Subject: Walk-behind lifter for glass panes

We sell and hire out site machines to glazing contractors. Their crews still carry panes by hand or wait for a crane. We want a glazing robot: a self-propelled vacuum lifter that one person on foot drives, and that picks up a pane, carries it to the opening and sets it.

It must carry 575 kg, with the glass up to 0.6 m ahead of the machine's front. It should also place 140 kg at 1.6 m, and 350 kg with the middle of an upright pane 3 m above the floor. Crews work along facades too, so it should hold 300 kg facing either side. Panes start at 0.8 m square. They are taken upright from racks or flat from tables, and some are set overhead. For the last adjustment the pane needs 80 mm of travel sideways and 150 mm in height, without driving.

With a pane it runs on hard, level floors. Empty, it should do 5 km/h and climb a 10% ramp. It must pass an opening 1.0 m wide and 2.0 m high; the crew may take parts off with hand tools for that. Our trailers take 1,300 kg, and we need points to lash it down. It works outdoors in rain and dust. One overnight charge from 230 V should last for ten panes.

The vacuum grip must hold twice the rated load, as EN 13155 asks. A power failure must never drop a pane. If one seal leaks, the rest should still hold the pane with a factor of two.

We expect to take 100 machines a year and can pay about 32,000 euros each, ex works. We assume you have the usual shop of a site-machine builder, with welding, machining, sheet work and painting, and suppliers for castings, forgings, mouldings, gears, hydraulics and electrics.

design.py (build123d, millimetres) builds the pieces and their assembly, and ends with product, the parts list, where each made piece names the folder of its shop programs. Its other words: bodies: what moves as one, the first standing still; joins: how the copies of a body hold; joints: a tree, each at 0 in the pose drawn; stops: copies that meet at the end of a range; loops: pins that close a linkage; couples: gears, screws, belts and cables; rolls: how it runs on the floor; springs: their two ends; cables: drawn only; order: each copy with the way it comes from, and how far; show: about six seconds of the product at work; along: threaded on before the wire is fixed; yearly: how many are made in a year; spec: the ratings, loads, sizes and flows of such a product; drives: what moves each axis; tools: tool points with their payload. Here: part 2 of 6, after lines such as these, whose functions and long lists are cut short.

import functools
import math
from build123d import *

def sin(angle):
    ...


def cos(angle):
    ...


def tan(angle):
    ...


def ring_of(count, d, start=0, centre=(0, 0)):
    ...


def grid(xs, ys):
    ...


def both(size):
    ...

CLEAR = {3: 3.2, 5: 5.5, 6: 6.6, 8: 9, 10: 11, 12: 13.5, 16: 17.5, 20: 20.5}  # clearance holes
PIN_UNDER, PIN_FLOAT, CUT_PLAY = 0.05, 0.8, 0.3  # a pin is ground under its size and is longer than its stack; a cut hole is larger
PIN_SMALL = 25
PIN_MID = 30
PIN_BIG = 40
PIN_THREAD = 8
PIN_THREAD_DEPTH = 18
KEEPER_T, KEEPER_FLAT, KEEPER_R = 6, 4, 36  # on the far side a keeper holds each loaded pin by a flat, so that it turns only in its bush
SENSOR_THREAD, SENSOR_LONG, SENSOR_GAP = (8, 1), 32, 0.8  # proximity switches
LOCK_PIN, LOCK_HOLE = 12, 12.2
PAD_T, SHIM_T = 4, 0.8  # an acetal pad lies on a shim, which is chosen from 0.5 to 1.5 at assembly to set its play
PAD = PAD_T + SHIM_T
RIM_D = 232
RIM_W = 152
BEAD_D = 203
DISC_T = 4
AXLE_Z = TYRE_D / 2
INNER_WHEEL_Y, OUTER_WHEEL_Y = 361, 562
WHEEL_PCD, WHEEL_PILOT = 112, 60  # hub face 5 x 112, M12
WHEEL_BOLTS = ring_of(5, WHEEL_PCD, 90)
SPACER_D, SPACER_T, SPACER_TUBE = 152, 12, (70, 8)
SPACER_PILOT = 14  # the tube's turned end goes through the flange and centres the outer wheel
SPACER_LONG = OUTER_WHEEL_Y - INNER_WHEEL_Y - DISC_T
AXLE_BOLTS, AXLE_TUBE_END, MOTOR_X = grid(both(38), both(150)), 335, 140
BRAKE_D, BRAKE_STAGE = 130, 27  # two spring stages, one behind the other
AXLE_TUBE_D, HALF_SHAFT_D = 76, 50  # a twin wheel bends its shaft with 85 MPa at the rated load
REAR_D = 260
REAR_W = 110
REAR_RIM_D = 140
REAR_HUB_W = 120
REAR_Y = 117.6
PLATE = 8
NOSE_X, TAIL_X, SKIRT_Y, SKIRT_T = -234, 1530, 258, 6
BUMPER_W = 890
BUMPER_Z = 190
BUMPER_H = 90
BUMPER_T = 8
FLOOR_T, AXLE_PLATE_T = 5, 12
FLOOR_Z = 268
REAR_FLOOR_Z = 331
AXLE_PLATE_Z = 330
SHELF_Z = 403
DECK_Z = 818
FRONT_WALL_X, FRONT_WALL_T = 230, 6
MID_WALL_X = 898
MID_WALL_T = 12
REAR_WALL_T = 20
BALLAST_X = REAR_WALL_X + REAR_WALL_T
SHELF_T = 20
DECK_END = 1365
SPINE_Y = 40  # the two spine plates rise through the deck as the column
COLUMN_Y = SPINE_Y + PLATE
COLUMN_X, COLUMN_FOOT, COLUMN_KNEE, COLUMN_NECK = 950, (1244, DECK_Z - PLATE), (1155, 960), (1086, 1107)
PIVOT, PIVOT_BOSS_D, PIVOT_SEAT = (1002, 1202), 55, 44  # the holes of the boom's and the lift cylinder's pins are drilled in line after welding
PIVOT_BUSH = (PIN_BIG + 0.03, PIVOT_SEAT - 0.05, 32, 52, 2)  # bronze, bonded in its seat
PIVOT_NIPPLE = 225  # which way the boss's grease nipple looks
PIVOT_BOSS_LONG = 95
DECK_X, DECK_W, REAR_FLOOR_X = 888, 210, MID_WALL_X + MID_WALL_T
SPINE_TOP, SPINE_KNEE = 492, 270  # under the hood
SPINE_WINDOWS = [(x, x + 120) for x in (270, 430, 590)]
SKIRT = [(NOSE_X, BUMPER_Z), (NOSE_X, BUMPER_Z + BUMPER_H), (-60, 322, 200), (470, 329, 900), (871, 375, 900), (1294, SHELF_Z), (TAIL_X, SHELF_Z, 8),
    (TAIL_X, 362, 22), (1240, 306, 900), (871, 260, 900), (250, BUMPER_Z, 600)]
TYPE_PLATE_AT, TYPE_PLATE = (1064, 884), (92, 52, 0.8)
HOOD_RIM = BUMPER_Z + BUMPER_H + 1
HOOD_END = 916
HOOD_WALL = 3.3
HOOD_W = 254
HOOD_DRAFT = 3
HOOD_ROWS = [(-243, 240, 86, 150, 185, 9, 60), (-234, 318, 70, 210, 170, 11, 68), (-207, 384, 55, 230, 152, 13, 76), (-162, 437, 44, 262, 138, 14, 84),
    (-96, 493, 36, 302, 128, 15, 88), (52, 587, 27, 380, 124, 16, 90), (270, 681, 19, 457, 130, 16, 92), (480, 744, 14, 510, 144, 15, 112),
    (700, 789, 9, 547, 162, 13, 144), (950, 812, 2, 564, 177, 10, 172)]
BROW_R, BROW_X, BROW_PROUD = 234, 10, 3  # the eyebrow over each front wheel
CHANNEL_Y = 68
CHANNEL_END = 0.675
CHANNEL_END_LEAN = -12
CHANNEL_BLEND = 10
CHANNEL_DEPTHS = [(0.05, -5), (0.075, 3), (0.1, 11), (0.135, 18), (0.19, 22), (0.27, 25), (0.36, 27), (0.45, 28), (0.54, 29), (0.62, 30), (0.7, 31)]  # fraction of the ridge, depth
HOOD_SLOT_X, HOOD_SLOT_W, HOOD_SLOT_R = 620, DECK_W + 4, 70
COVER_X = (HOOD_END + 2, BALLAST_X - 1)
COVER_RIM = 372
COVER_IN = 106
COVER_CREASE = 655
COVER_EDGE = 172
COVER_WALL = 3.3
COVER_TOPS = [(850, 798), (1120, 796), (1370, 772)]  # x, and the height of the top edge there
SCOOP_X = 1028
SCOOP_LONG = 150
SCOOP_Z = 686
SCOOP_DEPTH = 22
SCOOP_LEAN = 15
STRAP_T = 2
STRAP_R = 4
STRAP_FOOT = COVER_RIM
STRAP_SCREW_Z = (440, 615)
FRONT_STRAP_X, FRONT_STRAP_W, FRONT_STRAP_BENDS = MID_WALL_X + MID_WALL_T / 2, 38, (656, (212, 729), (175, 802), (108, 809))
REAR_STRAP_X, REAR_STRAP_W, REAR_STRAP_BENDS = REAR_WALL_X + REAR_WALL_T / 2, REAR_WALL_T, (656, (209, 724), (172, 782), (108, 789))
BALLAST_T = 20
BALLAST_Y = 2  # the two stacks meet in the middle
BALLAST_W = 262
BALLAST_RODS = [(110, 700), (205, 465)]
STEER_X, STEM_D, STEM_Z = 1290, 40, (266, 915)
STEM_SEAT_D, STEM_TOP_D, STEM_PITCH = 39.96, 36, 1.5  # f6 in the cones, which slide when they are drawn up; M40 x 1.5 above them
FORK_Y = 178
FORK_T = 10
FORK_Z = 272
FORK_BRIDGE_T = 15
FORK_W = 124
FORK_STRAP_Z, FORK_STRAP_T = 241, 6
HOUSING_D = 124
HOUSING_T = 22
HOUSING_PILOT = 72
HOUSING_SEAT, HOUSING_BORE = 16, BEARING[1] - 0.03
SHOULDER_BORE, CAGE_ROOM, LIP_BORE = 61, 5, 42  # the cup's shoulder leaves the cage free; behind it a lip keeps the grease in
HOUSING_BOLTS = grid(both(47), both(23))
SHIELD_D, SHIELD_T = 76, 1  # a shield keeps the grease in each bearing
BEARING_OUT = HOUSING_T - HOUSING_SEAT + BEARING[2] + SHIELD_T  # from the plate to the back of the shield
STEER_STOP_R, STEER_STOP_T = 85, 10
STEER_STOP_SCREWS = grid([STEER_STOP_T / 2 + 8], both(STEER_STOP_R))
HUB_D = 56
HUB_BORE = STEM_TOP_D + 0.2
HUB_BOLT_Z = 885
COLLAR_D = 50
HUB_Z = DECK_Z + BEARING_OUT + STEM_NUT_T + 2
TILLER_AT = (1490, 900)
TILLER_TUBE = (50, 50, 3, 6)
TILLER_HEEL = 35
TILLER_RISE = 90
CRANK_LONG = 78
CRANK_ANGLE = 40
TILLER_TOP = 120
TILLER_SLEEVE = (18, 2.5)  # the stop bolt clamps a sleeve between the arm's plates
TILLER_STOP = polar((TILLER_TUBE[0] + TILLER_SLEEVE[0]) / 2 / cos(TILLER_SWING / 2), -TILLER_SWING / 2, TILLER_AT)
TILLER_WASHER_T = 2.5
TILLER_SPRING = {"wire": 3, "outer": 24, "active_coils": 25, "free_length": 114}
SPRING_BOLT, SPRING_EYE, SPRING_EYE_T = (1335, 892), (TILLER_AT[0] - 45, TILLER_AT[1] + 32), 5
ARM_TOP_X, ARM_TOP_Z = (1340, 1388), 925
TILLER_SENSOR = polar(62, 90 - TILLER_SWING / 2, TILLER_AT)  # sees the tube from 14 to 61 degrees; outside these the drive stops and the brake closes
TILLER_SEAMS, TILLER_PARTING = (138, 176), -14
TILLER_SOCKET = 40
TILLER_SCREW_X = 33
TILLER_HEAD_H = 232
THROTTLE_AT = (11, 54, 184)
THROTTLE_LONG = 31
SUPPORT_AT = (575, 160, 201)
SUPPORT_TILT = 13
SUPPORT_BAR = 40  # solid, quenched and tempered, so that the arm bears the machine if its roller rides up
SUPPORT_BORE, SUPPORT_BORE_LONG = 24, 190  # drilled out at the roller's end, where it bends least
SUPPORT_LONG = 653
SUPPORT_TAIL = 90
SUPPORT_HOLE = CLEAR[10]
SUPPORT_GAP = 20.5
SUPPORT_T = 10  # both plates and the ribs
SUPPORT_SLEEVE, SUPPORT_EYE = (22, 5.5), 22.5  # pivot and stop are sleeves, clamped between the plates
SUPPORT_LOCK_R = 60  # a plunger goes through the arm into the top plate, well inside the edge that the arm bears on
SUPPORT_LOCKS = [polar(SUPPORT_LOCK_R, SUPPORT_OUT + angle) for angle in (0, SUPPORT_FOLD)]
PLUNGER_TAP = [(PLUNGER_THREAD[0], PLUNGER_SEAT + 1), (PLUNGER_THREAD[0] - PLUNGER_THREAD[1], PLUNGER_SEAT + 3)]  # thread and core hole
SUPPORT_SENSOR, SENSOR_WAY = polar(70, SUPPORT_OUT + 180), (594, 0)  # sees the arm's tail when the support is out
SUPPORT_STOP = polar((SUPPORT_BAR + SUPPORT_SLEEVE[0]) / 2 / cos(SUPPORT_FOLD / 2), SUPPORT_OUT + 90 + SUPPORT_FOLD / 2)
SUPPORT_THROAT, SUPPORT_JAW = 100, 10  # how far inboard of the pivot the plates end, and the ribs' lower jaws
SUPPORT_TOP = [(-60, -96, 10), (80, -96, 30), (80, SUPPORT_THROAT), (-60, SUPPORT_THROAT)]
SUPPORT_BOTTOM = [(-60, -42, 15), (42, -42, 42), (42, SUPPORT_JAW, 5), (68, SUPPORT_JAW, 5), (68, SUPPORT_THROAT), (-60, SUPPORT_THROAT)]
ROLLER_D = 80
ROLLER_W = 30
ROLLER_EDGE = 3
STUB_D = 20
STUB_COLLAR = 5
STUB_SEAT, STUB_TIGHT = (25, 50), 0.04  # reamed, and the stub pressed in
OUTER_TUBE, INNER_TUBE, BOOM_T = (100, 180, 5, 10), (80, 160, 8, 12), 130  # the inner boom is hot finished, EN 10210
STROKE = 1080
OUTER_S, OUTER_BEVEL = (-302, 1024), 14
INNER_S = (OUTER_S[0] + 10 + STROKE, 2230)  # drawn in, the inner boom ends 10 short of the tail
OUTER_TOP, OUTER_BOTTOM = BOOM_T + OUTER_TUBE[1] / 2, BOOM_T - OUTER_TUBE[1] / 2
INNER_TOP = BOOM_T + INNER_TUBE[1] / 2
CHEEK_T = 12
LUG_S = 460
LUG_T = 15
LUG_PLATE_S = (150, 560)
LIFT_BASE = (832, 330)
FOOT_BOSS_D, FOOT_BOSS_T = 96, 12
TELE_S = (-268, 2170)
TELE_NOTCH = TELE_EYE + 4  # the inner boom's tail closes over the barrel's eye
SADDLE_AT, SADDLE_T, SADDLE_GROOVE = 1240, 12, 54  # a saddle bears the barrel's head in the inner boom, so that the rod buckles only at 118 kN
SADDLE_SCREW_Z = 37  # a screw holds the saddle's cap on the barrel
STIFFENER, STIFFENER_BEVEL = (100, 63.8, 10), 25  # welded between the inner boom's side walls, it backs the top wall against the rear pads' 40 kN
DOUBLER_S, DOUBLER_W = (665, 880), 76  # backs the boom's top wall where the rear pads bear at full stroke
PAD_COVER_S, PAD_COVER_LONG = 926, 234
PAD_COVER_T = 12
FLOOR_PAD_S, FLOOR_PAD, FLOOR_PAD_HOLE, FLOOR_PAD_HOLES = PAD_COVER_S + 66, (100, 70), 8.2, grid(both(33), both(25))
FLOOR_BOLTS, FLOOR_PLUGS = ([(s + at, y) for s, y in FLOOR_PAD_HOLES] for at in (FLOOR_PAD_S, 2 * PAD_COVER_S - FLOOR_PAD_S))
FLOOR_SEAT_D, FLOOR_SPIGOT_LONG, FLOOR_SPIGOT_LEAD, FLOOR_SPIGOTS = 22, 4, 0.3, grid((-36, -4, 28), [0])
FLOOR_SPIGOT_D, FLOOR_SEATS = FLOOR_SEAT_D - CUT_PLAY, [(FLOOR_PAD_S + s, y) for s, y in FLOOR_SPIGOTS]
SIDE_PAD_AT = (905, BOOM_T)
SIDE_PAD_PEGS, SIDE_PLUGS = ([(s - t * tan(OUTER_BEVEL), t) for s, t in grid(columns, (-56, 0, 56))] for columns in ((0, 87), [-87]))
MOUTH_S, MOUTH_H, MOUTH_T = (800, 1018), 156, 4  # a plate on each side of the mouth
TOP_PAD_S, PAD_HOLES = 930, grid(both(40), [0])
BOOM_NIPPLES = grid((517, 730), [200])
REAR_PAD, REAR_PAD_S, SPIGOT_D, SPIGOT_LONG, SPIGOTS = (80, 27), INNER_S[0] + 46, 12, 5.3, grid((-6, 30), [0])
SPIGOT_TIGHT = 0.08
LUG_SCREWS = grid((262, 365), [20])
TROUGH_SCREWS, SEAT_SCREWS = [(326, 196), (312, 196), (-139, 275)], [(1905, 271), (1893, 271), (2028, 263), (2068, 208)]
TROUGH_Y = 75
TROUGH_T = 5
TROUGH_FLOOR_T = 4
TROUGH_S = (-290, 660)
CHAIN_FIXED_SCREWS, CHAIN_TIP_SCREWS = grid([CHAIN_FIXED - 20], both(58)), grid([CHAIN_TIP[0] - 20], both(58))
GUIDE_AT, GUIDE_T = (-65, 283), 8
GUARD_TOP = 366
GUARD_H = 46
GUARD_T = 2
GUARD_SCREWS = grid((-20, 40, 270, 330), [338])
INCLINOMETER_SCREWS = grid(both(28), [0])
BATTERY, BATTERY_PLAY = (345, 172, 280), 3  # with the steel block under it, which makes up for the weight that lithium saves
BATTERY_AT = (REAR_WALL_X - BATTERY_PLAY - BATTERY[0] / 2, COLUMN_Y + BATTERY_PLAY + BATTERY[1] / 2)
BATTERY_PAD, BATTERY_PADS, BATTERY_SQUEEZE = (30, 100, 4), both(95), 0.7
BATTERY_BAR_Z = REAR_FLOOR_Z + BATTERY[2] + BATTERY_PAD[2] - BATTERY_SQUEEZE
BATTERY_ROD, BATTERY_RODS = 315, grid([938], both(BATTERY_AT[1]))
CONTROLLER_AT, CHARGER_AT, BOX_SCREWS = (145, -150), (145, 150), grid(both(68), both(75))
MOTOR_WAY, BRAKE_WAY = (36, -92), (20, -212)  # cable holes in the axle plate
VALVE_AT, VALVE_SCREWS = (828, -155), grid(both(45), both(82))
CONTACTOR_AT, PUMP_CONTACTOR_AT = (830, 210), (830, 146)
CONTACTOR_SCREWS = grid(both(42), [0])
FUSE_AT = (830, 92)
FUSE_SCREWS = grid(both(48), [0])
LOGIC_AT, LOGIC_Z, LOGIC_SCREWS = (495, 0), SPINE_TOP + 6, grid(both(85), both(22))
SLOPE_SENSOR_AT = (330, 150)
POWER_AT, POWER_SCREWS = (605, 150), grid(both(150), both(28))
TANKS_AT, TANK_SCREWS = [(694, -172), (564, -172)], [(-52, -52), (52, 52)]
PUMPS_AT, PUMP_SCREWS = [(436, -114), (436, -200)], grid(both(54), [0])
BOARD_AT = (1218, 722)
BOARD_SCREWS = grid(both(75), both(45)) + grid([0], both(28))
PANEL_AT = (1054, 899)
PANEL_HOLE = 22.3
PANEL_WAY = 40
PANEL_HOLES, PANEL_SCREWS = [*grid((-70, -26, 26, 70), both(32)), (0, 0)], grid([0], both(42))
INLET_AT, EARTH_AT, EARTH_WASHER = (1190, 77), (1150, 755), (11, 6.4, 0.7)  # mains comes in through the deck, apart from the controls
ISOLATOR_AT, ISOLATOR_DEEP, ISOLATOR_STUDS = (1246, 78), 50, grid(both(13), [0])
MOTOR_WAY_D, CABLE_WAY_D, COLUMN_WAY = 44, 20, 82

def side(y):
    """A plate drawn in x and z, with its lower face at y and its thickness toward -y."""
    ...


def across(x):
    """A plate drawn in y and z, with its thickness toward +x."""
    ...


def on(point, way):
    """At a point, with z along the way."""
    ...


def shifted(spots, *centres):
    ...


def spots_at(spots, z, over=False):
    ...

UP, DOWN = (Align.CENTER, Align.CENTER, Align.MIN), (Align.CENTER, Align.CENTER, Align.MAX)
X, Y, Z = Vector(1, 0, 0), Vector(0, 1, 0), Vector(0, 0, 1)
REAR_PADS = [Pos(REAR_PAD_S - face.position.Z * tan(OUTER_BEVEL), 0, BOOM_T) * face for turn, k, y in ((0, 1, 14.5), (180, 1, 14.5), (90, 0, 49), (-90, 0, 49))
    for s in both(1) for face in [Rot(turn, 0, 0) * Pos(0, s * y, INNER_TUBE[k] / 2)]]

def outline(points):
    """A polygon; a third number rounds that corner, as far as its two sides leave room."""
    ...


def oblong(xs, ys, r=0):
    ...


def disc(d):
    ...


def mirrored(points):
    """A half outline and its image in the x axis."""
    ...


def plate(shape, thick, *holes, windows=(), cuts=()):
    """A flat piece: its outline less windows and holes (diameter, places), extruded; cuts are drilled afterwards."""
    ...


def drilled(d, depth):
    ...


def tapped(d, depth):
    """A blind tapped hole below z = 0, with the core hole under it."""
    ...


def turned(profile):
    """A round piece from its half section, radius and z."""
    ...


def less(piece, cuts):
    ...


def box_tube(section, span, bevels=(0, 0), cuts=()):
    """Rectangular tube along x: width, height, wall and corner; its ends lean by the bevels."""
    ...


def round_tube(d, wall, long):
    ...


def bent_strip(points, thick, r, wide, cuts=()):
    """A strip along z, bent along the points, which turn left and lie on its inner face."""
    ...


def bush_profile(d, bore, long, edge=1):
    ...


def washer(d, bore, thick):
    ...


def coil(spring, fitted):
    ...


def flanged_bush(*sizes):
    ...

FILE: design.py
def make_rim():
    w, bead, lip = RIM_W / 2, BEAD_D / 2, RIM_D / 2
    half = [(bead - 15, 0), (bead - 15, 24), (bead, 36), (bead, w - 5), (lip, w - 5), (lip, w, 2), (bead - 3, w - 1, 5), (bead - 3, 38, 5), (bead - 18, 26, 5),
        (bead - 18, DISC_T / 2), (WHEEL_PILOT / 2 + 0.1, DISC_T / 2)]
    return less(turned(mirrored(half)), [place * drilled(CLEAR[12], 2 * DISC_T) for place in spots_at(WHEEL_BOLTS, DISC_T)])


def make_spacer_inner_flange():
    return plate(disc(SPACER_D), SPACER_T, (WHEEL_PILOT + CUT_PLAY, [(0, 0)]), (CLEAR[12], WHEEL_BOLTS))


def make_spacer_outer_flange():
    """The wide holes let the inner wheel's bolts and their key through."""
    return plate(disc(SPACER_D), SPACER_T, (WHEEL_PILOT + CUT_PLAY, [(0, 0)]), (20, WHEEL_BOLTS), (12, ring_of(5, WHEEL_PCD, 270)))


def spacer_profile():
    r, bore, shoulder, end = SPACER_TUBE[0] / 2, SPACER_TUBE[0] / 2 - SPACER_TUBE[1], SPACER_LONG - 2 * SPACER_T, SPACER_LONG - SPACER_T + SPACER_PILOT
    return [(bore, 0), (r, 0), (r, shoulder), (WHEEL_PILOT / 2, shoulder), (WHEEL_PILOT / 2, end - 1), (WHEEL_PILOT / 2 - 1, end), (bore, end)]


def make_spacer_tube():
    return turned(spacer_profile())


def make_transaxle():
    """Differential housing, axle tubes, reduction case and two pedestals."""
    top, r = AXLE_PLATE_Z - AXLE_PLATE_T - AXLE_Z, HALF_SHAFT_D / 2 + 0.03
    with BuildPart() as axle:
        Cylinder(AXLE_TUBE_D / 2, 2 * AXLE_TUBE_END, rotation=(90, 0, 0))
        with BuildSketch(Plane.XZ):
            Circle(84)
            with Locations((MOTOR_X, 0)):
                Circle(66)
            make_hull()
        extrude(amount=50, both=True)
        with Locations(*[(0, y, 0) for y in {y for _, y in AXLE_BOLTS}]):
            Box(110, 50, top, align=UP)
        add([place * drilled(12, 28) for place in spots_at(AXLE_BOLTS, top)], mode=Mode.SUBTRACT)
        for s in both(1):
            add(on((0, s * AXLE_TUBE_END, 0), s * Y) * turned([(0, 0), (r, 0), (r, -15), (r + 6, -15), (r + 6, -35), (r, -35), (r, -280), (0, -280)]),
                mode=Mode.SUBTRACT)
    return axle.part


def make_half_shaft():
    face, r = INNER_WHEEL_Y - DISC_T / 2, HALF_SHAFT_D / 2
    shaft = turned([(0, AXLE_TUBE_END - 275), (r, AXLE_TUBE_END - 275), (r, AXLE_TUBE_END - 34.9), (r + 5.9, AXLE_TUBE_END - 34.9), (r + 5.9, AXLE_TUBE_END - 15.1),
        (r, AXLE_TUBE_END - 15.1), (r, face - 18, 5), (70, face - 18), (70, face), (WHEEL_PILOT / 2, face), (WHEEL_PILOT / 2, face + 11),
        (WHEEL_PILOT / 2 - 1, face + 12), (0, face + 12)])
    return less(shaft, [place * drilled(12, 18) for place in spots_at(WHEEL_BOLTS, face)])


def make_drive_motor():
    with BuildPart() as motor:
        Cylinder(62, 135, align=UP)
        with PolarLocations(62, 18), Locations((0, 0, 15)):
            Box(10, 8, 105, align=UP, mode=Mode.SUBTRACT)  # cooling fins
    return motor.part


def make_drive_brake():
    r, long = BRAKE_D / 2, 2 * BRAKE_STAGE
    return turned([(0, 0), (r, 0), (r, BRAKE_STAGE - 1), (r - 2, BRAKE_STAGE), (r, BRAKE_STAGE + 1), (r, long), (30, long), (30, long + 14, 3), (0, long + 14)])


def make_rear_tyre():
    r, w = REAR_D / 2, REAR_W / 2
    with BuildPart() as tyre:
        add(turned(mirrored([(REAR_RIM_D / 2, w - 8), (REAR_RIM_D / 2 + 12, w), (r, w, 18)])))
        for s in both(1):
            with PolarLocations(r, 14, (1 + s) * 90 / 14), Locations(Pos(0, 0, s * (w - 14)) * Rot(s * 20, 0, 0)):
                Box(22, 11, 56, mode=Mode.SUBTRACT)
    return tyre.part


def make_rear_hub():
    w = REAR_W / 2 - 8
    return turned(mirrored([(PIN_SMALL / 2, REAR_HUB_W / 2), (20, REAR_HUB_W / 2), (20, REAR_HUB_W / 2 - 6), (30, REAR_HUB_W / 2 - 6), (30, 14),
        (REAR_RIM_D / 2 - 12, 14), (REAR_RIM_D / 2 - 6, w), (REAR_RIM_D / 2, w)]))


# ---------------------------------------------------------------- chassis
def hood_side(z):
    return HOOD_W - (z - HOOD_RIM) * tan(HOOD_DRAFT)


def strap_screws(x, s, out):
    """Where the screws of a strap meet the side of the hood."""
    way = Vector(0, s * cos(HOOD_DRAFT), sin(HOOD_DRAFT))
    return [on(Vector(x, s * hood_side(z), z) + way * out, way) for z in STRAP_SCREW_Z]


def make_skirt():
    way = AXLE_TUBE_D / 2 + 4
    return plate(outline(SKIRT), SKIRT_T, windows=[oblong(both(way), (BUMPER_Z - 50, AXLE_Z + way), way - 1)])


def spine(*holes):
    """Backbone of the chassis and side of the column in one."""
    deck, shelf = DECK_Z - PLATE, SHELF_Z - SHELF_T
    shape = outline([(-70, AXLE_PLATE_Z), (-70, 395, 30), (SPINE_KNEE, SPINE_TOP), (790, SPINE_TOP, 60), (MID_WALL_X, 600, 60),
        (MID_WALL_X, deck), (COLUMN_X, deck), (COLUMN_X, 1110, 200), (PIVOT[0] - 38, PIVOT[1], 10), (PIVOT[0] - 38, PIVOT[1] + 38, 37),
        (PIVOT[0] + 24, PIVOT[1] + 38, 37), COLUMN_NECK, (*COLUMN_KNEE, 200), COLUMN_FOOT, (BALLAST_X, deck), (BALLAST_X, shelf), (TAIL_X - 20, shelf),
        (TAIL_X - 20, shelf - 12), (DECK_END - 5, REAR_FLOOR_Z), (REAR_FLOOR_X, REAR_FLOOR_Z),
        (REAR_FLOOR_X, FLOOR_Z), (FRONT_WALL_X + FRONT_WALL_T, FLOOR_Z), (FRONT_WALL_X + FRONT_WALL_T, AXLE_PLATE_Z)])
    return plate(shape, PLATE, (PIVOT_BOSS_D + CUT_PLAY, [PIVOT]), (PIN_MID, [LIFT_BASE]), (70, [(150, 400)]), *holes,
        windows=[oblong((1000, 1125), (430, 730), 40), *[oblong(xs, (AXLE_PLATE_Z, 430), 40) for xs in SPINE_WINDOWS]])


def make_left_spine():
    return spine((3, shifted(BOARD_SCREWS, BOARD_AT)))


def make_right_spine():
    return spine((6, [*shifted(PANEL_SCREWS, PANEL_AT), EARTH_AT]), (PANEL_WAY, [PANEL_AT]))


def make_foot_boss():
    return plate(disc(FOOT_BOSS_D), FOOT_BOSS_T, (PIN_MID, [(0, 0)]), (8, [(0, KEEPER_R)]))


def make_column_front():
    return plate(oblong(both(SPINE_Y), (REAR_FLOOR_Z, 1095)), PLATE)


COLUMN_BACK_DOWN, COLUMN_BACK_UP = 135, round(math.dist(COLUMN_KNEE, COLUMN_NECK)) - 4  # from the knee


def make_column_back():
    return plate(oblong((0, COLUMN_BACK_DOWN + COLUMN_BACK_UP), both(SPINE_Y)), PLATE, (CABLE_WAY_D, [(COLUMN_WAY, 0)]))


PIVOT_NIPPLE_AT = Pos(0, 0, PIVOT_BOSS_LONG / 2) * Rot(0, 0, PIVOT_NIPPLE) * on((PIVOT_BOSS_D / 2, 0, 0), X)


def make_pivot_boss():
    return less(washer(PIVOT_BOSS_D, PIVOT_SEAT, PIVOT_BOSS_LONG), [PIVOT_NIPPLE_AT * drilled(6, 10)])


def make_pivot_bush():
    return flanged_bush(*PIVOT_BUSH)


def make_floor():
    return plate(oblong((FRONT_WALL_X + FRONT_WALL_T, REAR_FLOOR_X), both(SKIRT_Y)), FLOOR_T,
        (6, shifted(VALVE_SCREWS, VALVE_AT) + shifted(CONTACTOR_SCREWS, CONTACTOR_AT, PUMP_CONTACTOR_AT) + shifted(FUSE_SCREWS, FUSE_AT)
            + shifted(PUMP_SCREWS, *PUMPS_AT) + shifted(INCLINOMETER_SCREWS, SLOPE_SENSOR_AT)),
        (8, shifted(POWER_SCREWS, POWER_AT) + shifted(TANK_SCREWS, *TANKS_AT)), (CABLE_WAY_D, [SENSOR_WAY]))


def make_front_wall():
    return plate(outline([(-SKIRT_Y, 195), (SKIRT_Y, 195), (SKIRT_Y, HOOD_RIM - 4), (244, HOOD_RIM - 4), (244, AXLE_PLATE_Z), (-244, AXLE_PLATE_Z),
        (-244, HOOD_RIM - 4), (-SKIRT_Y, HOOD_RIM - 4)]), FRONT_WALL_T)


def make_axle_plate():
    return plate(outline(mirrored([(-70, 186, 20), (-10, 244, 30), (FRONT_WALL_X, 244)])), AXLE_PLATE_T, (CLEAR[12], AXLE_BOLTS),
        (6, shifted(BOX_SCREWS, CONTROLLER_AT, CHARGER_AT)), (MOTOR_WAY_D, [MOTOR_WAY]), (CABLE_WAY_D, [BRAKE_WAY]))


def wall_holes(x, wall):
    return [across(0).inverse() * place * tapped(6, 15) for place in strap_screws(x, 1, 1 - wall)]


def make_mid_wall():
    inside = lambda z: (hood_side(z) - HOOD_WALL, z)
    shape = outline([(COLUMN_Y, FLOOR_Z), (SKIRT_Y, FLOOR_Z), (SKIRT_Y, HOOD_RIM - 3), inside(HOOD_RIM - 3), inside(632), (160, 778), (DECK_W / 2, 778),
        (DECK_W / 2, DECK_Z - PLATE), (COLUMN_Y, DECK_Z - PLATE)])
    return plate(shape, MID_WALL_T, windows=[outline([(68, 365, 20), (205, 365, 20), (205, 625, 40), (135, 745, 20), (68, 745, 20)])],
        cuts=wall_holes(MID_WALL_T / 2, HOOD_WALL))


def make_rear_wall():
    inside = lambda z: (hood_side(z) - COVER_WALL, z)
    shape = outline([(COLUMN_Y, REAR_FLOOR_Z), (SKIRT_Y, REAR_FLOOR_Z), (SKIRT_Y, COVER_RIM - 3), inside(COVER_RIM - 3), inside(640), (165, 766),
        (COVER_IN - 4, 766), (COVER_IN - 4, DECK_Z - PLATE), (COLUMN_Y, DECK_Z - PLATE)])
    catch = oblong([BATTERY_AT[1] + y for y in both(BATTERY_PAD[0] / 2 + 4)], (BATTERY_BAR_Z - 24, BATTERY_BAR_Z + PLATE), 3)  # holds the battery bar's end down
    return plate(shape, REAR_WALL_T, (12, BALLAST_RODS), windows=[catch, oblong((80, 175), (425, 560), 30)], cuts=wall_holes(REAR_WALL_T / 2, COVER_WALL))


def make_rear_floor():
    shape = outline(mirrored([(REAR_FLOOR_X, SKIRT_Y - 12), (HOOD_END + 6, SKIRT_Y - 12), (HOOD_END + 6, SKIRT_Y), (BALLAST_X, SKIRT_Y), (BALLAST_X, 70),
        (DECK_END - 5, 70, 15)]))
    return plate(shape, PLATE, (HOUSING_PILOT + CUT_PLAY, [(STEER_X, 0)]), (8, shifted(HOUSING_BOLTS, (STEER_X, 0)) + BATTERY_RODS),
        windows=[Pos(BATTERY_AT[0] + x, y) * oblong(both(65), both(55), 20) for x, y in grid(both(78), both(BATTERY_AT[1]))])


def make_ballast_shelf():
    return plate(oblong((BALLAST_X, TAIL_X), both(SKIRT_Y)), SHELF_T)


def make_deck():
    return plate(oblong((DECK_X, DECK_END), both(DECK_W / 2), 15), PLATE, (HOUSING_PILOT + CUT_PLAY, [(STEER_X, 0)]), (PANEL_HOLE, [INLET_AT, ISOLATOR_AT]),
        (8, shifted(HOUSING_BOLTS, (STEER_X, 0))), windows=[outline(mirrored([(COLUMN_X - CUT_PLAY, COLUMN_Y + CUT_PLAY),
        (COLUMN_FOOT[0] + CUT_PLAY, COLUMN_Y + CUT_PLAY), (COLUMN_FOOT[0] + CUT_PLAY, SPINE_Y - CUT_PLAY), (COLUMN_FOOT[0] - 30, SPINE_Y - CUT_PLAY)]))])


def make_controller_shelf():
    return plate(oblong([LOGIC_AT[0] + x for x in both(100)], both(COLUMN_Y - 4)), LOGIC_Z - SPINE_TOP, (6, shifted(LOGIC_SCREWS, LOGIC_AT)))


def make_battery_frame():
    """Holds a battery block's foot in front and outside; the spine and the rear wall close the other two sides."""
    long, wide = BATTERY[0] / 2 + BATTERY_PLAY, BATTERY[1] / 2 + BATTERY_PLAY
    return plate(outline([(-long, -wide), (-long, wide, 5), (long - 20, wide), (long - 20, wide + 10), (-long - 10, wide + 10, 10), (-long - 10, -wide)]), PLATE)


def make_bumper():
    return plate(oblong(both(BUMPER_W / 2), (BUMPER_Z, BUMPER_Z + BUMPER_H), 5), BUMPER_T)


def make_lashing_eye():
    return plate(outline(mirrored([(0, 32), (-44, 22, 16)])), PLATE, windows=[outline(mirrored([(-10, 19, 4), (-34, 13, 8)]))])


def make_steering_stop():
    return plate(oblong(both(14), (FORK_Z + FORK_BRIDGE_T + 3, REAR_FLOOR_Z - PLATE)), STEER_STOP_T)


def make_type_plate():
    return plate(oblong(both(TYPE_PLATE[0] / 2), both(TYPE_PLATE[1] / 2), 3), TYPE_PLATE[2])


def make_ballast_plate():
    return plate(outline([(BALLAST_Y, SHELF_Z), (BALLAST_W, SHELF_Z, 25), (BALLAST_W, 664, 10), (172, 788, 20), (BALLAST_Y, 798, 4)]), BALLAST_T, (20, BALLAST_RODS))


# ---------------------------------------------------------------- hood and covers
def along(rows, f):
    """The row at the fraction f of the way along a smooth curve through the rows."""
    steps = [math.dist(a[:2], b[:2]) for a, b in zip(rows, rows[1:])]
    rates = [[(v - u) / h for u, v in zip(a, b)] for a, b, h in zip(rows, rows[1:], steps)]
    slopes = [rates[0], *([2 * p * q / (p + q) if p * q > 0 else 0 for p, q in zip(a, b)] for a, b in zip(rates, rates[1:])), rates[-1]]
    s, k = f * sum(steps), 0
    while k < len(steps) - 1 and s > steps[k]:
        s, k = s - steps[k], k + 1
    t, h = s / steps[k], steps[k]
    return [(1 + 2 * t) * (1 - t) ** 2 * a + t * (1 - t) ** 2 * h * p + t * t * (3 - 2 * t) * b + t * t * (t - 1) * h * q
        for a, b, p, q in zip(rows[k], rows[k + 1], slopes[k], slopes[k + 1])]


def ridge_plane(x, z, lean):
    return Plane((x, 0, z), x_dir=(0, 1, 0), z_dir=(cos(lean), 0, sin(lean)))


def body_section(foot, knee, crown, ridge, inset):
    """Upright sides up to the knee, full shoulders, and a crowned top."""
    belly = ((knee[0] + crown[0]) / 2 + (crown[1] - knee[1]) / 28, (knee[1] + crown[1]) / 2 + (knee[0] - crown[0]) / 28)
    left = lambda p: (-p[0], p[1])
    with BuildSketch() as section:
        with BuildLine():
            Polyline(left(knee), left(foot), foot, knee)
            ThreePointArc(knee, belly, crown)
            ThreePointArc(crown, (0, ridge), left(crown))
            ThreePointArc(left(crown), left(belly), left(knee))
        make_face()
        if inset:
            offset(amount=-inset, kind=Kind.INTERSECTION)
        fillet(section.vertices().sort_by(Axis.Y)[2:], 24 - inset)
    return section.face()


def channel_section(depth, inset):
    """The channel down the ridge: a flat floor between walls at 45 degrees."""
    rim, floor, top = CHANNEL_Y + inset * math.sqrt(2), -depth - inset, 25
    return outline([(-rim - top, top), (-rim - floor, floor, 14 + inset), (rim + floor, floor, 14 + inset), (rim + top, top)]).face()


@functools.cache
def hood_form(inset):
    """The hood as a solid lump; with an inset, the room inside it."""
    with BuildPart() as form:
        rows = [along(HOOD_ROWS, k / 29) for k in range(30)]
        loft([ridge_plane(x, z, lean) * body_section((hood_side(z - long * cos(lean)), -long), (hood_side(z - crease * cos(lean)), -crease), (crown, -drop), 0,
            inset) for x, z, lean, long, crown, drop, crease in rows])
        with BuildPart(mode=Mode.SUBTRACT) as channel:
            loft([ridge_plane(*along(HOOD_ROWS, f)[:3]) * channel_section(depth, inset) for f, depth in CHANNEL_DEPTHS])
            split(bisect_by=ridge_plane(*along(HOOD_ROWS, CHANNEL_END)[:2], CHANNEL_END_LEAN).offset(inset), keep=Keep.BOTTOM)
            fillet(channel.faces().sort_by(Axis.X)[-1].edges().sort_by(Axis.Z)[:-1], CHANNEL_BLEND + inset)
        fillet(form.edges(Select.NEW), CHANNEL_BLEND - inset)
        for s in both(1):
            brow = turned([(0, -inset), (BROW_R - inset, -inset, 14 - inset), (BROW_R - inset, -150), (0, -150)])
            add(on((BROW_X, s * (hood_side(AXLE_Z) + BROW_PROUD), AXLE_Z), (0, s * cos(HOOD_DRAFT), sin(HOOD_DRAFT))) * brow)
    return form.part


def make_hood():
    with BuildPart() as hood:
        add(hood_form(0))
        with Locations((HOOD_END, 0, HOOD_RIM)):
            Box(1500, 700, 700, align=(Align.MAX, Align.CENTER, Align.MIN), mode=Mode.INTERSECT)
        add(hood_form(HOOD_WALL), mode=Mode.SUBTRACT)
        extrude(Pos(0, 0, 700) * oblong((HOOD_SLOT_X, HOOD_END + 100), both(HOOD_SLOT_W / 2), HOOD_SLOT_R), 150, dir=Z, mode=Mode.SUBTRACT)
        add([place * drilled(CLEAR[6], 20) for s in both(1) for place in strap_screws(FRONT_STRAP_X, s, 10)], mode=Mode.SUBTRACT)
    return hood.part


@functools.cache
def cover_form(inset):
    """The body behind the hood as a lump, with the scoop in its right shoulder."""
    foot = COVER_RIM - 80
    with BuildPart() as form:
        loft([across(x) * body_section((hood_side(foot), foot), (hood_side(COVER_CREASE), COVER_CREASE), (COVER_EDGE, top), top + 12, inset)
            for x, top in COVER_TOPS])
        floor = Plane((SCOOP_X, hood_side(COVER_CREASE) - SCOOP_DEPTH, SCOOP_Z), x_dir=-X, z_dir=(0, cos(SCOOP_LEAN), sin(SCOOP_LEAN)))
        loft([floor.offset(out - inset) * oblong(both(SCOOP_LONG / 2 + grow), (-grow, 200 + grow), 8 + grow).face() for out in (0, 45)
            for grow in [out + inset * tan(22.5)]], mode=Mode.SUBTRACT)
        fillet(form.edges(Select.NEW), 12 - inset)
    return form.part


@functools.cache
def make_right_cover():
    with BuildPart() as cover:
        add(cover_form(0))
        with Locations((COVER_X[0], COVER_IN, COVER_RIM)):
            Box(COVER_X[1] - COVER_X[0], 300, 600, align=Align.MIN, mode=Mode.INTERSECT)
        add(cover_form(COVER_WALL), mode=Mode.SUBTRACT)
        add([place * drilled(CLEAR[6], 20) for place in strap_screws(REAR_STRAP_X, 1, 10)], mode=Mode.SUBTRACT)
    return cover.part

def make_left_cover():
    with BuildPart() as cover:
        add(make_right_cover())
        mirror(about=Plane.XZ, mode=Mode.REPLACE)
    return cover.part


def strap_line(bends):
    return [(hood_side(STRAP_FOOT), STRAP_FOOT), (hood_side(bends[0]), bends[0]), *bends[1:]]


def strap(bends, wide):
    return bent_strip(strap_line(bends), STRAP_T, STRAP_R, wide, [across(0).inverse() * place * drilled(CLEAR[6], 20) for place in strap_screws(0, 1, 10)])


def make_front_strap():
    return strap(FRONT_STRAP_BENDS, FRONT_STRAP_W)


def make_rear_strap():
    return strap(REAR_STRAP_BENDS, REAR_STRAP_W)


# ---------------------------------------------------------------- steering and tiller
def make_fork_bridge():
    return plate(oblong(both(FORK_W / 2), both(FORK_Y + FORK_T), 6), FORK_BRIDGE_T, (STEM_D + CUT_PLAY, [(0, 0)]), (10, STEER_STOP_SCREWS))


def make_fork_leg():
    return plate(outline([(-FORK_W / 2 + 6, FORK_Z), (-FORK_W / 2 + 6, 235, 60), (-20, REAR_D / 2 - 26, 22), (20, REAR_D / 2 - 26, 22), (FORK_W / 2 - 6, 235, 60),
        (FORK_W / 2 - 6, FORK_Z)]), FORK_T, (PIN_SMALL, [(0, REAR_D / 2)]))


def make_fork_strap():
    return plate(oblong(both(FORK_W / 2 - 6), (FORK_STRAP_Z, FORK_Z + FORK_BRIDGE_T), 4), FORK_STRAP_T)


def make_axle_spacer():
    return round_tube(32, 3, 2 * REAR_Y - REAR_HUB_W - 0.4)


def stem_profile():
    seat, thread, top, end = STEM_SEAT_D / 2, DECK_Z + BEARING_OUT - 4 - STEM_Z[0], HUB_Z - STEM_Z[0], STEM_Z[1] - STEM_Z[0]
    r = (STEM_TOP_D - PIN_UNDER) / 2
    return [(0, 0), (seat - 1, 0), (seat, 1), (seat, thread), (STEM_D / 2, thread), (STEM_D / 2, top - 1), (STEM_D / 2 - 1, top), (r, top), (r, end - 1),
        (r - 1, end), (0, end)]


def make_stem():
    return less(turned(stem_profile()), [on((0, STEM_D, HUB_BOLT_Z - STEM_Z[0]), Y) * drilled(LOCK_HOLE, 2 * STEM_D)])


STEM_COLLAR_LONG = REAR_FLOOR_Z - PLATE - BEARING_OUT - FORK_Z - FORK_BRIDGE_T


def make_stem_collar():
    return turned(bush_profile(COLLAR_D, STEM_D + CUT_PLAY, STEM_COLLAR_LONG))


HOUSING_PROFILE = [(LIP_BORE / 2, -7), (HOUSING_PILOT / 2 - 1, -7), (HOUSING_PILOT / 2, -6), (HOUSING_PILOT / 2, 0), (HOUSING_D / 2, 0), (HOUSING_D / 2, HOUSING_T - 1),
    (HOUSING_D / 2 - 1, HOUSING_T), (HOUSING_BORE / 2 + 1, HOUSING_T), (HOUSING_BORE / 2, HOUSING_T - 1), (HOUSING_BORE / 2, HOUSING_T - HOUSING_SEAT),
    (SHOULDER_BORE / 2, HOUSING_T - HOUSING_SEAT), *[(d / 2, HOUSING_T - HOUSING_SEAT - CAGE_ROOM) for d in (SHOULDER_BORE, LIP_BORE)]]


def make_bearing_housing():
    return less(turned(HOUSING_PROFILE), [place * drilled(CLEAR[8], HOUSING_T) for place in spots_at(HOUSING_BOLTS, HOUSING_T)])


def make_bearing_shield():
    return plate(disc(SHIELD_D), SHIELD_T, (STEM_D + CUT_PLAY, [(0, 0)]))


def make_stop_sleeve():
    return round_tube(*TILLER_SLEEVE, HUB_D)


def make_steering_hub():
    return less(turned(bush_profile(HUB_D, HUB_BORE, STEM_Z[1] - HUB_Z)), [on((0, HUB_D, HUB_BOLT_Z - HUB_Z), Y) * drilled(LOCK_HOLE, 2 * HUB_D)])


def make_arm_plate():
    shape = outline([(STEER_X - 26, HUB_Z, 6), (STEER_X - 26, 900, 10), (1335, 932, 40), (1468, 938, 10), (1472, 985, 8), (1526, 985, 8), (1548, 945, 30),
        (1542, HUB_Z, 14)])
    return plate(shape, PLATE, (LOCK_HOLE, [(STEER_X, HUB_BOLT_Z), TILLER_AT, TILLER_STOP]), (CLEAR[8], [SPRING_BOLT]), (SENSOR_THREAD[0], [TILLER_SENSOR]))


def make_arm_top():
    return plate(oblong(ARM_TOP_X, both(HUB_D / 2)), 6)


def make_friction_washer():
    return plate(disc(38), TILLER_WASHER_T, (LOCK_HOLE, [(0, 0)]))


def make_spring_eye():
    """Stands out from the tiller's front; the spring hooks over its bar."""
    long = TILLER_AT[0] - TILLER_TUBE[0] / 2 - SPRING_EYE[0]
    return plate(oblong((0, long), both(15), 3), SPRING_EYE_T, windows=[oblong((SPRING_EYE_T, long - 5), both(7), 3)])


TILLER_SPRING_WAY = Vector(SPRING_EYE[0] + SPRING_EYE_T / 2 - SPRING_BOLT[0], 0, SPRING_EYE[1] - SPRING_BOLT[1])
HOOKED = (5.6, 4.9)  # how far each hook's wire lies beyond the middle of the bolt, and of the eye's bar
TILLER_SPRING_LONG = round(TILLER_SPRING_WAY.length + sum(HOOKED), 1)


def make_tiller_spring():
    """The coils as a tube between two hooks, whose wires' middles lie the fitted length apart"""
    r, wire = (TILLER_SPRING["outer"] - TILLER_SPRING["wire"]) / 2, TILLER_SPRING["wire"]
    with BuildPart() as spring:
        add(Pos(0, 0, 1.5 * r) * coil(TILLER_SPRING, TILLER_SPRING_LONG - 3 * r))
        with Locations(*[Pos(0, 0, z) * Rot(90, 0, 0) for z in (r, TILLER_SPRING_LONG - r)]):
            Torus(r, wire / 2)
        split(bisect_by=Plane.XY)
        split(bisect_by=Plane.XY.offset(TILLER_SPRING_LONG), keep=Keep.BOTTOM)
    return spring.part


TILLER_CUTS = {"Tiller foot": ((-TILLER_HEEL, TILLER_RISE), (0, CRANK_ANGLE / 2)), "Tiller crank": ((0, CRANK_LONG), both(CRANK_ANGLE / 2)[:1] * 2),
    "Tiller neck": ((0, TILLER_TOP), (CRANK_ANGLE / 2, 0))}


def make_tiller_foot():
    return box_tube(TILLER_TUBE, *TILLER_CUTS["Tiller foot"], [on((0, 30, 0), Y) * drilled(LOCK_HOLE, 60)])


def make_tiller_crank():
    return box_tube(TILLER_TUBE, *TILLER_CUTS["Tiller crank"])


def make_tiller_neck():
    return box_tube(TILLER_TUBE, *TILLER_CUTS["Tiller neck"], [Pos(TILLER_TOP - TILLER_SOCKET / 2, 0, 30) * drilled(CLEAR[8], 60)])


@functools.cache
def make_tiller_head():
    """The control head's housing, with a socket for the tiller."""
    rows = ((0, -6, 38, 42), (30, -2, 44, 54), (100, 2, 48, 56), (180, 2, 46, 54), (TILLER_HEAD_H, 0, 38, 48))
    sections = lambda inset: [Pos(x, 0, z) * oblong(both(deep - inset), both(wide - inset), 16 - inset).face() for z, x, deep, wide in rows]
    with BuildPart() as head:
        loft(sections(0))
        with BuildPart(mode=Mode.SUBTRACT):  # the seams of its shells and its lid
            with Locations((TILLER_PARTING, 0, 0)):
                Box(1.2, 130, TILLER_HEAD_H, align=UP)
            with Locations(*[(TILLER_PARTING, 0, z) for z in TILLER_SEAMS]):
                Box(50, 130, 1.2, align=(Align.MAX, Align.CENTER, Align.CENTER))
            loft(sections(1), mode=Mode.SUBTRACT)
        add([on((THROTTLE_AT[0], s * THROTTLE_AT[1], THROTTLE_AT[2]), -s * Y) * drilled(100, 10) for s in both(1)], mode=Mode.SUBTRACT)
        extrude(across(-8) * outline(mirrored([(25, 80, 10), (75, 140, 12), (135, 50)])).rotate(Axis.Z, 90), 38)  # the wings that carry the grips
        extrude(oblong(both(TILLER_TUBE[0] / 2 + 0.1), both(TILLER_TUBE[1] / 2 + 0.1), 6), TILLER_SOCKET, dir=Z, mode=Mode.SUBTRACT)
        add([on((x, 0, TILLER_SOCKET / 2), X) * drilled(d, deep) for x, d, deep in ((TILLER_SCREW_X + 20, 15, 20), (TILLER_SCREW_X, CLEAR[8], 20), (-20, 8, 20))],
            mode=Mode.SUBTRACT)
    return head.part


def make_tiller_grip():
    with BuildPart() as grip:
        with BuildLine(Plane.YZ) as line:
            FilletPolyline((THROTTLE_AT[1] + THROTTLE_LONG, THROTTLE_AT[2]), (234, THROTTLE_AT[2]), (190, 58), (112, 30), radius=42)
        with BuildSketch(Plane(line.line @ 0, z_dir=line.line % 0)):
            Circle(15)
        sweep(path=line.line)
        add([Pos(x, 0, 0) * make_tiller_head() for x in both(THROTTLE_AT[0])], mode=Mode.SUBTRACT)
    return grip.part


def make_throttle():
    with BuildPart() as throttle:
        add(turned([(0, 0), (33, 0), (33, 14, 5), (22, 20), (20, THROTTLE_LONG), (0, THROTTLE_LONG)]))
        with Locations((0, 0, 12)):
            Box(96, 12, 22)
    return throttle.part


def make_belly_button():
    with BuildPart() as button:
        extrude(oblong(both(38), both(48), 16), 24, dir=Z)
        fillet(button.edges().group_by(Axis.Z)[-1], 14)
    return button.part


# ---------------------------------------------------------------- side supports
def make_support_top():
    return plate(outline(SUPPORT_TOP), SUPPORT_T, (10, [(0, 0), SUPPORT_STOP]), (LOCK_HOLE, SUPPORT_LOCKS))


def make_support_bottom():
    return plate(outline(SUPPORT_BOTTOM), SUPPORT_T, (SUPPORT_HOLE, [(0, 0), SUPPORT_STOP]), (SENSOR_THREAD[0], [SUPPORT_SENSOR]))


def make_support_rib():
    """Goes from skirt to skirt under the floor, and holds the plates of both supports in its jaws."""
    at = lambda y, z: (SUPPORT_AT[1] - y * cos(SUPPORT_TILT) + z * sin(SUPPORT_TILT), SUPPORT_AT[2] + y * sin(SUPPORT_TILT) + z * cos(SUPPORT_TILT))
    mouth = SUPPORT_GAP + SUPPORT_T
    y, z = at(0, mouth)
    half = [(SKIRT_Y, FLOOR_Z - FLOOR_T), (SKIRT_Y, z - (SKIRT_Y - y) * tan(SUPPORT_TILT)), at(SUPPORT_THROAT, mouth), at(SUPPORT_THROAT, -mouth),
        at(SUPPORT_JAW, -mouth), at(SUPPORT_JAW + 5, -mouth - 10), (*at(SUPPORT_THROAT + 10, -mouth - 30), 20)]
    return plate(outline(half + [(-p[0], *p[1:]) for p in reversed(half)]), SUPPORT_T, (36, [(0, 217)]))


def make_support_arm():
    h, r = SUPPORT_BAR / 2, SUPPORT_BORE / 2
    with BuildPart() as arm:
        with BuildSketch(Plane.YZ.offset(-SUPPORT_TAIL)):
            Rectangle(SUPPORT_BAR, SUPPORT_BAR)
        extrude(amount=SUPPORT_TAIL + SUPPORT_LONG)
        add([Pos(x, 0, h) * drilled(d, SUPPORT_BAR) for x, d in ((0, SUPPORT_EYE), (SUPPORT_LOCK_R, LOCK_HOLE))], mode=Mode.SUBTRACT)
        add([on((SUPPORT_LOCK_R, 0, -h), -Z) * drilled(d, deep) for d, deep in PLUNGER_TAP], mode=Mode.SUBTRACT)
        add(across(SUPPORT_LONG) * drilled(*STUB_SEAT), mode=Mode.SUBTRACT)
        add(across(SUPPORT_LONG) * turned([(0, 0), (r, 0), (r, -SUPPORT_BORE_LONG), (0, -SUPPORT_BORE_LONG - r / tan(59))]), mode=Mode.SUBTRACT)
    return arm.part


def make_support_sleeve():
    return round_tube(*SUPPORT_SLEEVE, 2 * SUPPORT_GAP)


STUB_SHANK = (STUB_SEAT[0] + STUB_TIGHT) / 2
STUB_PROFILE = [(0, -40), (STUB_SHANK - 1, -40), (STUB_SHANK, -39), (STUB_SHANK, 0), (19, 0), (19, STUB_COLLAR), (STUB_D / 2, STUB_COLLAR),
    (STUB_D / 2, STUB_COLLAR + ROLLER_W - 0.6), (STUB_D / 2 - 1, STUB_COLLAR + ROLLER_W + 0.4), (0, STUB_COLLAR + ROLLER_W + 0.4)]


def make_roller_stub():
    return less(turned(STUB_PROFILE), [Pos(0, 0, STUB_PROFILE[-1][1]) * tapped(PIN_THREAD, PIN_THREAD_DEPTH)])


ROLLER_PROFILE = bush_profile(ROLLER_D, STUB_D + CUT_PLAY, ROLLER_W, ROLLER_EDGE)


def make_roller():
    return turned(ROLLER_PROFILE)


# ---------------------------------------------------------------- boom
def make_outer_boom():
    w, h = OUTER_TUBE[0] / 2, OUTER_TUBE[1] / 2
    cuts = [on((TELE_S[0], w, 0), Y) * drilled(PIN_SMALL, 2 * w)]
    cuts += [on((s, w, t - BOOM_T), Y) * drilled(6, 6) for s, t in BOOM_NIPPLES]
    cuts += [on((s, y, -h), -Z) * drilled(CLEAR[8], 6) for s, y in FLOOR_BOLTS + FLOOR_PLUGS]
    cuts += [on((s, y, -h), -Z) * drilled(FLOOR_SEAT_D, 6) for s, y in FLOOR_SEATS]
    cuts += [on((s, y, h), Z) * drilled(5, 6) for s, y in shifted(PAD_HOLES, (TOP_PAD_S, 0))]
    cuts += [on((s, k * w, t), k * Y) * drilled(5, 6) for k in both(1) for s, t in shifted(SIDE_PAD_PEGS + SIDE_PLUGS, (SIDE_PAD_AT[0], 0))]
    return box_tube(OUTER_TUBE, OUTER_S, (-OUTER_BEVEL, -OUTER_BEVEL), cuts)


NOTCH_S = TELE_S[0] + STROKE + 1  # the middle of the notch's round end


def make_inner_boom():
    w, r = INNER_TUBE[0] / 2, TELE_NOTCH / 2
    cuts = [on((TELE_S[1], w, 0), Y) * drilled(PIN_SMALL, 2 * w), side(w) * plate(oblong((NOTCH_S - 100, NOTCH_S + r), both(r), r), 2 * w)]
    cuts += [Pos(0, 0, -BOOM_T) * pad * place * drilled(SPIGOT_D, INNER_TUBE[2] + 1) for pad in REAR_PADS for place in spots_at(SPIGOTS, 0)]
    return box_tube(INNER_TUBE, INNER_S, (-OUTER_BEVEL, 0), cuts)


STIFFENER_T = INNER_TOP - INNER_TUBE[2] - STIFFENER[2]  # its lower face
STIFFENER_S = INNER_S[0] - (STIFFENER_T - BOOM_T) * tan(OUTER_BEVEL) + STIFFENER[0] / 2


def make_tail_stiffener():
    """Flat bar, its ends sawn at a slant to clear the tube's corners; x lies across the boom."""
    long, wide, thick = STIFFENER
    with BuildPart() as bar:
        extrude(side(0) * outline([(s * (wide / 2 - z * tan(STIFFENER_BEVEL)), z - thick / 2) for s, z in ((-1, 0), (1, 0), (1, thick), (-1, thick))]), long / 2, both=True)
    return bar.part


def make_mouth_plate():
    """Drawn about the boom's middle; its ends lean as the mouth does."""
    corners = [(MOUTH_S[0], -MOUTH_H / 2), (MOUTH_S[1], -MOUTH_H / 2), (MOUTH_S[1], MOUTH_H / 2), (MOUTH_S[0], MOUTH_H / 2)]
    return plate(outline([(s - t * tan(OUTER_BEVEL), t, 6) for s, t in corners]), MOUTH_T, (6, shifted(SIDE_PAD_PEGS + SIDE_PLUGS, (SIDE_PAD_AT[0], 0))))


def make_boom_end():
    return plate(oblong(both(OUTER_TUBE[0] / 2 - 2), both(OUTER_TUBE[1] / 2), 8), 5, windows=[oblong(both(30), (16, 79), 4)])


def make_cheek():
    return plate(outline([(300, 52, 10), (262, 112, 20), (-150, 112, 20), (-190, 52, 10), (-70, -40, 40), (-22, -76, 50), (58, -76, 50), (128, -10, 60),
        (200, 2, 60)]), CHEEK_T, (PIN_BIG, [(0, 0)]), (8, [(KEEPER_R, 0)]))


def make_lug_plate():
    """Between the lugs and the boom, it carries the lift cylinder's load across to the side walls."""
    return plate(oblong(LUG_PLATE_S, both(40), 5), PLATE)


def make_cylinder_lug():
    return plate(outline([(LUG_S + 48, OUTER_BOTTOM - PLATE), (LUG_S + 28, -33, 32), (LUG_S - 30, -33, 32), (LUG_S - 85, 6, 60), (210, 12, 60), (165, 28),
        (165, OUTER_BOTTOM - PLATE)]), LUG_T, (PIN_MID, [(LUG_S, 0)]), (8, [(LUG_S - KEEPER_R, 0)]), (5, LUG_SCREWS))


def floor_pad_outline():
    return oblong(both(FLOOR_PAD[0] / 2), both(FLOOR_PAD[1] / 2), 5)


def make_floor_pad():
    """Its sliding face is at z = 0."""
    with BuildPart() as pad:
        extrude(floor_pad_outline(), PAD, dir=Z)
        with Locations(*spots_at(FLOOR_PAD_HOLES, PAD)):
            Hole(FLOOR_PAD_HOLE / 2)
        with Locations(*spots_at(FLOOR_SPIGOTS, PAD)):
            Cylinder(FLOOR_SPIGOT_D / 2, FLOOR_SPIGOT_LONG, align=UP)
        chamfer(pad.edges().group_by(Axis.Z)[-1], FLOOR_SPIGOT_LEAD)
    return pad.part


def make_pad_cover():
    """Welded under the mouth, it carries the floor pad's load across to the side walls."""
    return plate(oblong(both(PAD_COVER_LONG / 2), both(40), 5), PAD_COVER_T, (8, shifted(FLOOR_BOLTS + FLOOR_PLUGS, (-PAD_COVER_S, 0))))


def make_boom_doubler():
    return plate(oblong(DOUBLER_S, both(DOUBLER_W / 2), 10), PLATE)


def side_pad(thick):
    return plate(outline([(s - t * tan(OUTER_BEVEL), t, 5) for s, t in ((-14, -68), (105, -68), (105, 68), (-14, 68))]), thick, (5.2, SIDE_PAD_PEGS))


def make_side_pad():
    return side_pad(PAD_T)


def make_side_shim():
    return side_pad(SHIM_T)


def small_pad(thick):
    return plate(oblong(both(60), both(28), 5), thick, (CLEAR[5], PAD_HOLES))


def make_top_pad():
    return small_pad(PAD_T)


def make_pad_shim():
    return small_pad(SHIM_T)


def rear_pad_outline():
    return oblong(both(REAR_PAD[0] / 2), both(REAR_PAD[1] / 2), 4)


def make_rear_pad():
    """Its sliding face is at z = 0."""
    with BuildPart() as pad:
        extrude(rear_pad_outline(), PAD_T, dir=Z)
        with Locations(*spots_at(SPIGOTS, PAD_T)):
            Cylinder((SPIGOT_D + SPIGOT_TIGHT) / 2, SPIGOT_LONG, align=UP)
    return pad.part


def make_rear_shim():
    return plate(rear_pad_outline(), SHIM_T, (SPIGOT_D + 0.5, SPIGOTS))


def saddle(high, **more):
    w = INNER_TUBE[0] / 2 - INNER_TUBE[2] - 0.5
    return plate(outline([(-w, 16, 1), (w, 16, 1), (w, high - 0.5, 6), (-w, high - 0.5, 6)]), SADDLE_T, (SADDLE_GROOVE + 0.2, [(0, 0)]), **more)


def make_saddle():
    return saddle(INNER_TUBE[1] / 2 - INNER_TUBE[2])


def make_saddle_cap():
    """Lower than the saddle, to pass the stiffener as the cylinder goes in."""
    return saddle(STIFFENER_T - BOOM_T, windows=[oblong(both(7), (SADDLE_SCREW_Z, 80), 1)], cuts=[on((0, SADDLE_SCREW_Z, SADDLE_T / 2), Y) * drilled(CLEAR[5], 12)])


def make_trough_floor():
    return plate(oblong(TROUGH_S, both(TROUGH_Y)), TROUGH_FLOOR_T, (CLEAR[6], CHAIN_FIXED_SCREWS),
        windows=[Pos(TROUGH_S[0] + s, 0) * oblong((0, 280), both(30), 20) for s in (25, 335, 645)])


TROUGH_SIDE = [(345, 232, 5), (345, 185, 5), (TROUGH_S[0], 185, 10), (TROUGH_S[0], 240, 10), (-215, 240, 20), (-185, 292, 20), (-140, 315, 25)]


def make_trough_side():
    return plate(outline([*TROUGH_SIDE, (-22, 300, 15), (-20, 255, 5)]), TROUGH_T, (CLEAR[8], [GUIDE_AT]), (5, TROUGH_SCREWS))


def make_trough_stay():
    """The right side of the trough, with two stays for the guard."""
    top = GUARD_TOP - GUARD_T - 6
    return plate(outline([*TROUGH_SIDE, (-45, 315, 10), (-45, top, 5), (62, top, 5), (90, 250, 20), (225, 250, 20), (250, top, 5), (345, top, 5)][1:]), TROUGH_T,
        (CLEAR[8], [GUIDE_AT]), (5, GUARD_SCREWS))


def make_chain_guide():
    return plate(disc(44), GUIDE_T, (8, [(0, 0)]))


GUARD_LINE = [(TROUGH_Y + TROUGH_T, GUARD_TOP - GUARD_H), (TROUGH_Y + TROUGH_T, GUARD_TOP - GUARD_T), (-TROUGH_Y - TROUGH_T, GUARD_TOP - GUARD_T),
    (-TROUGH_Y - TROUGH_T, GUARD_TOP - GUARD_H)]
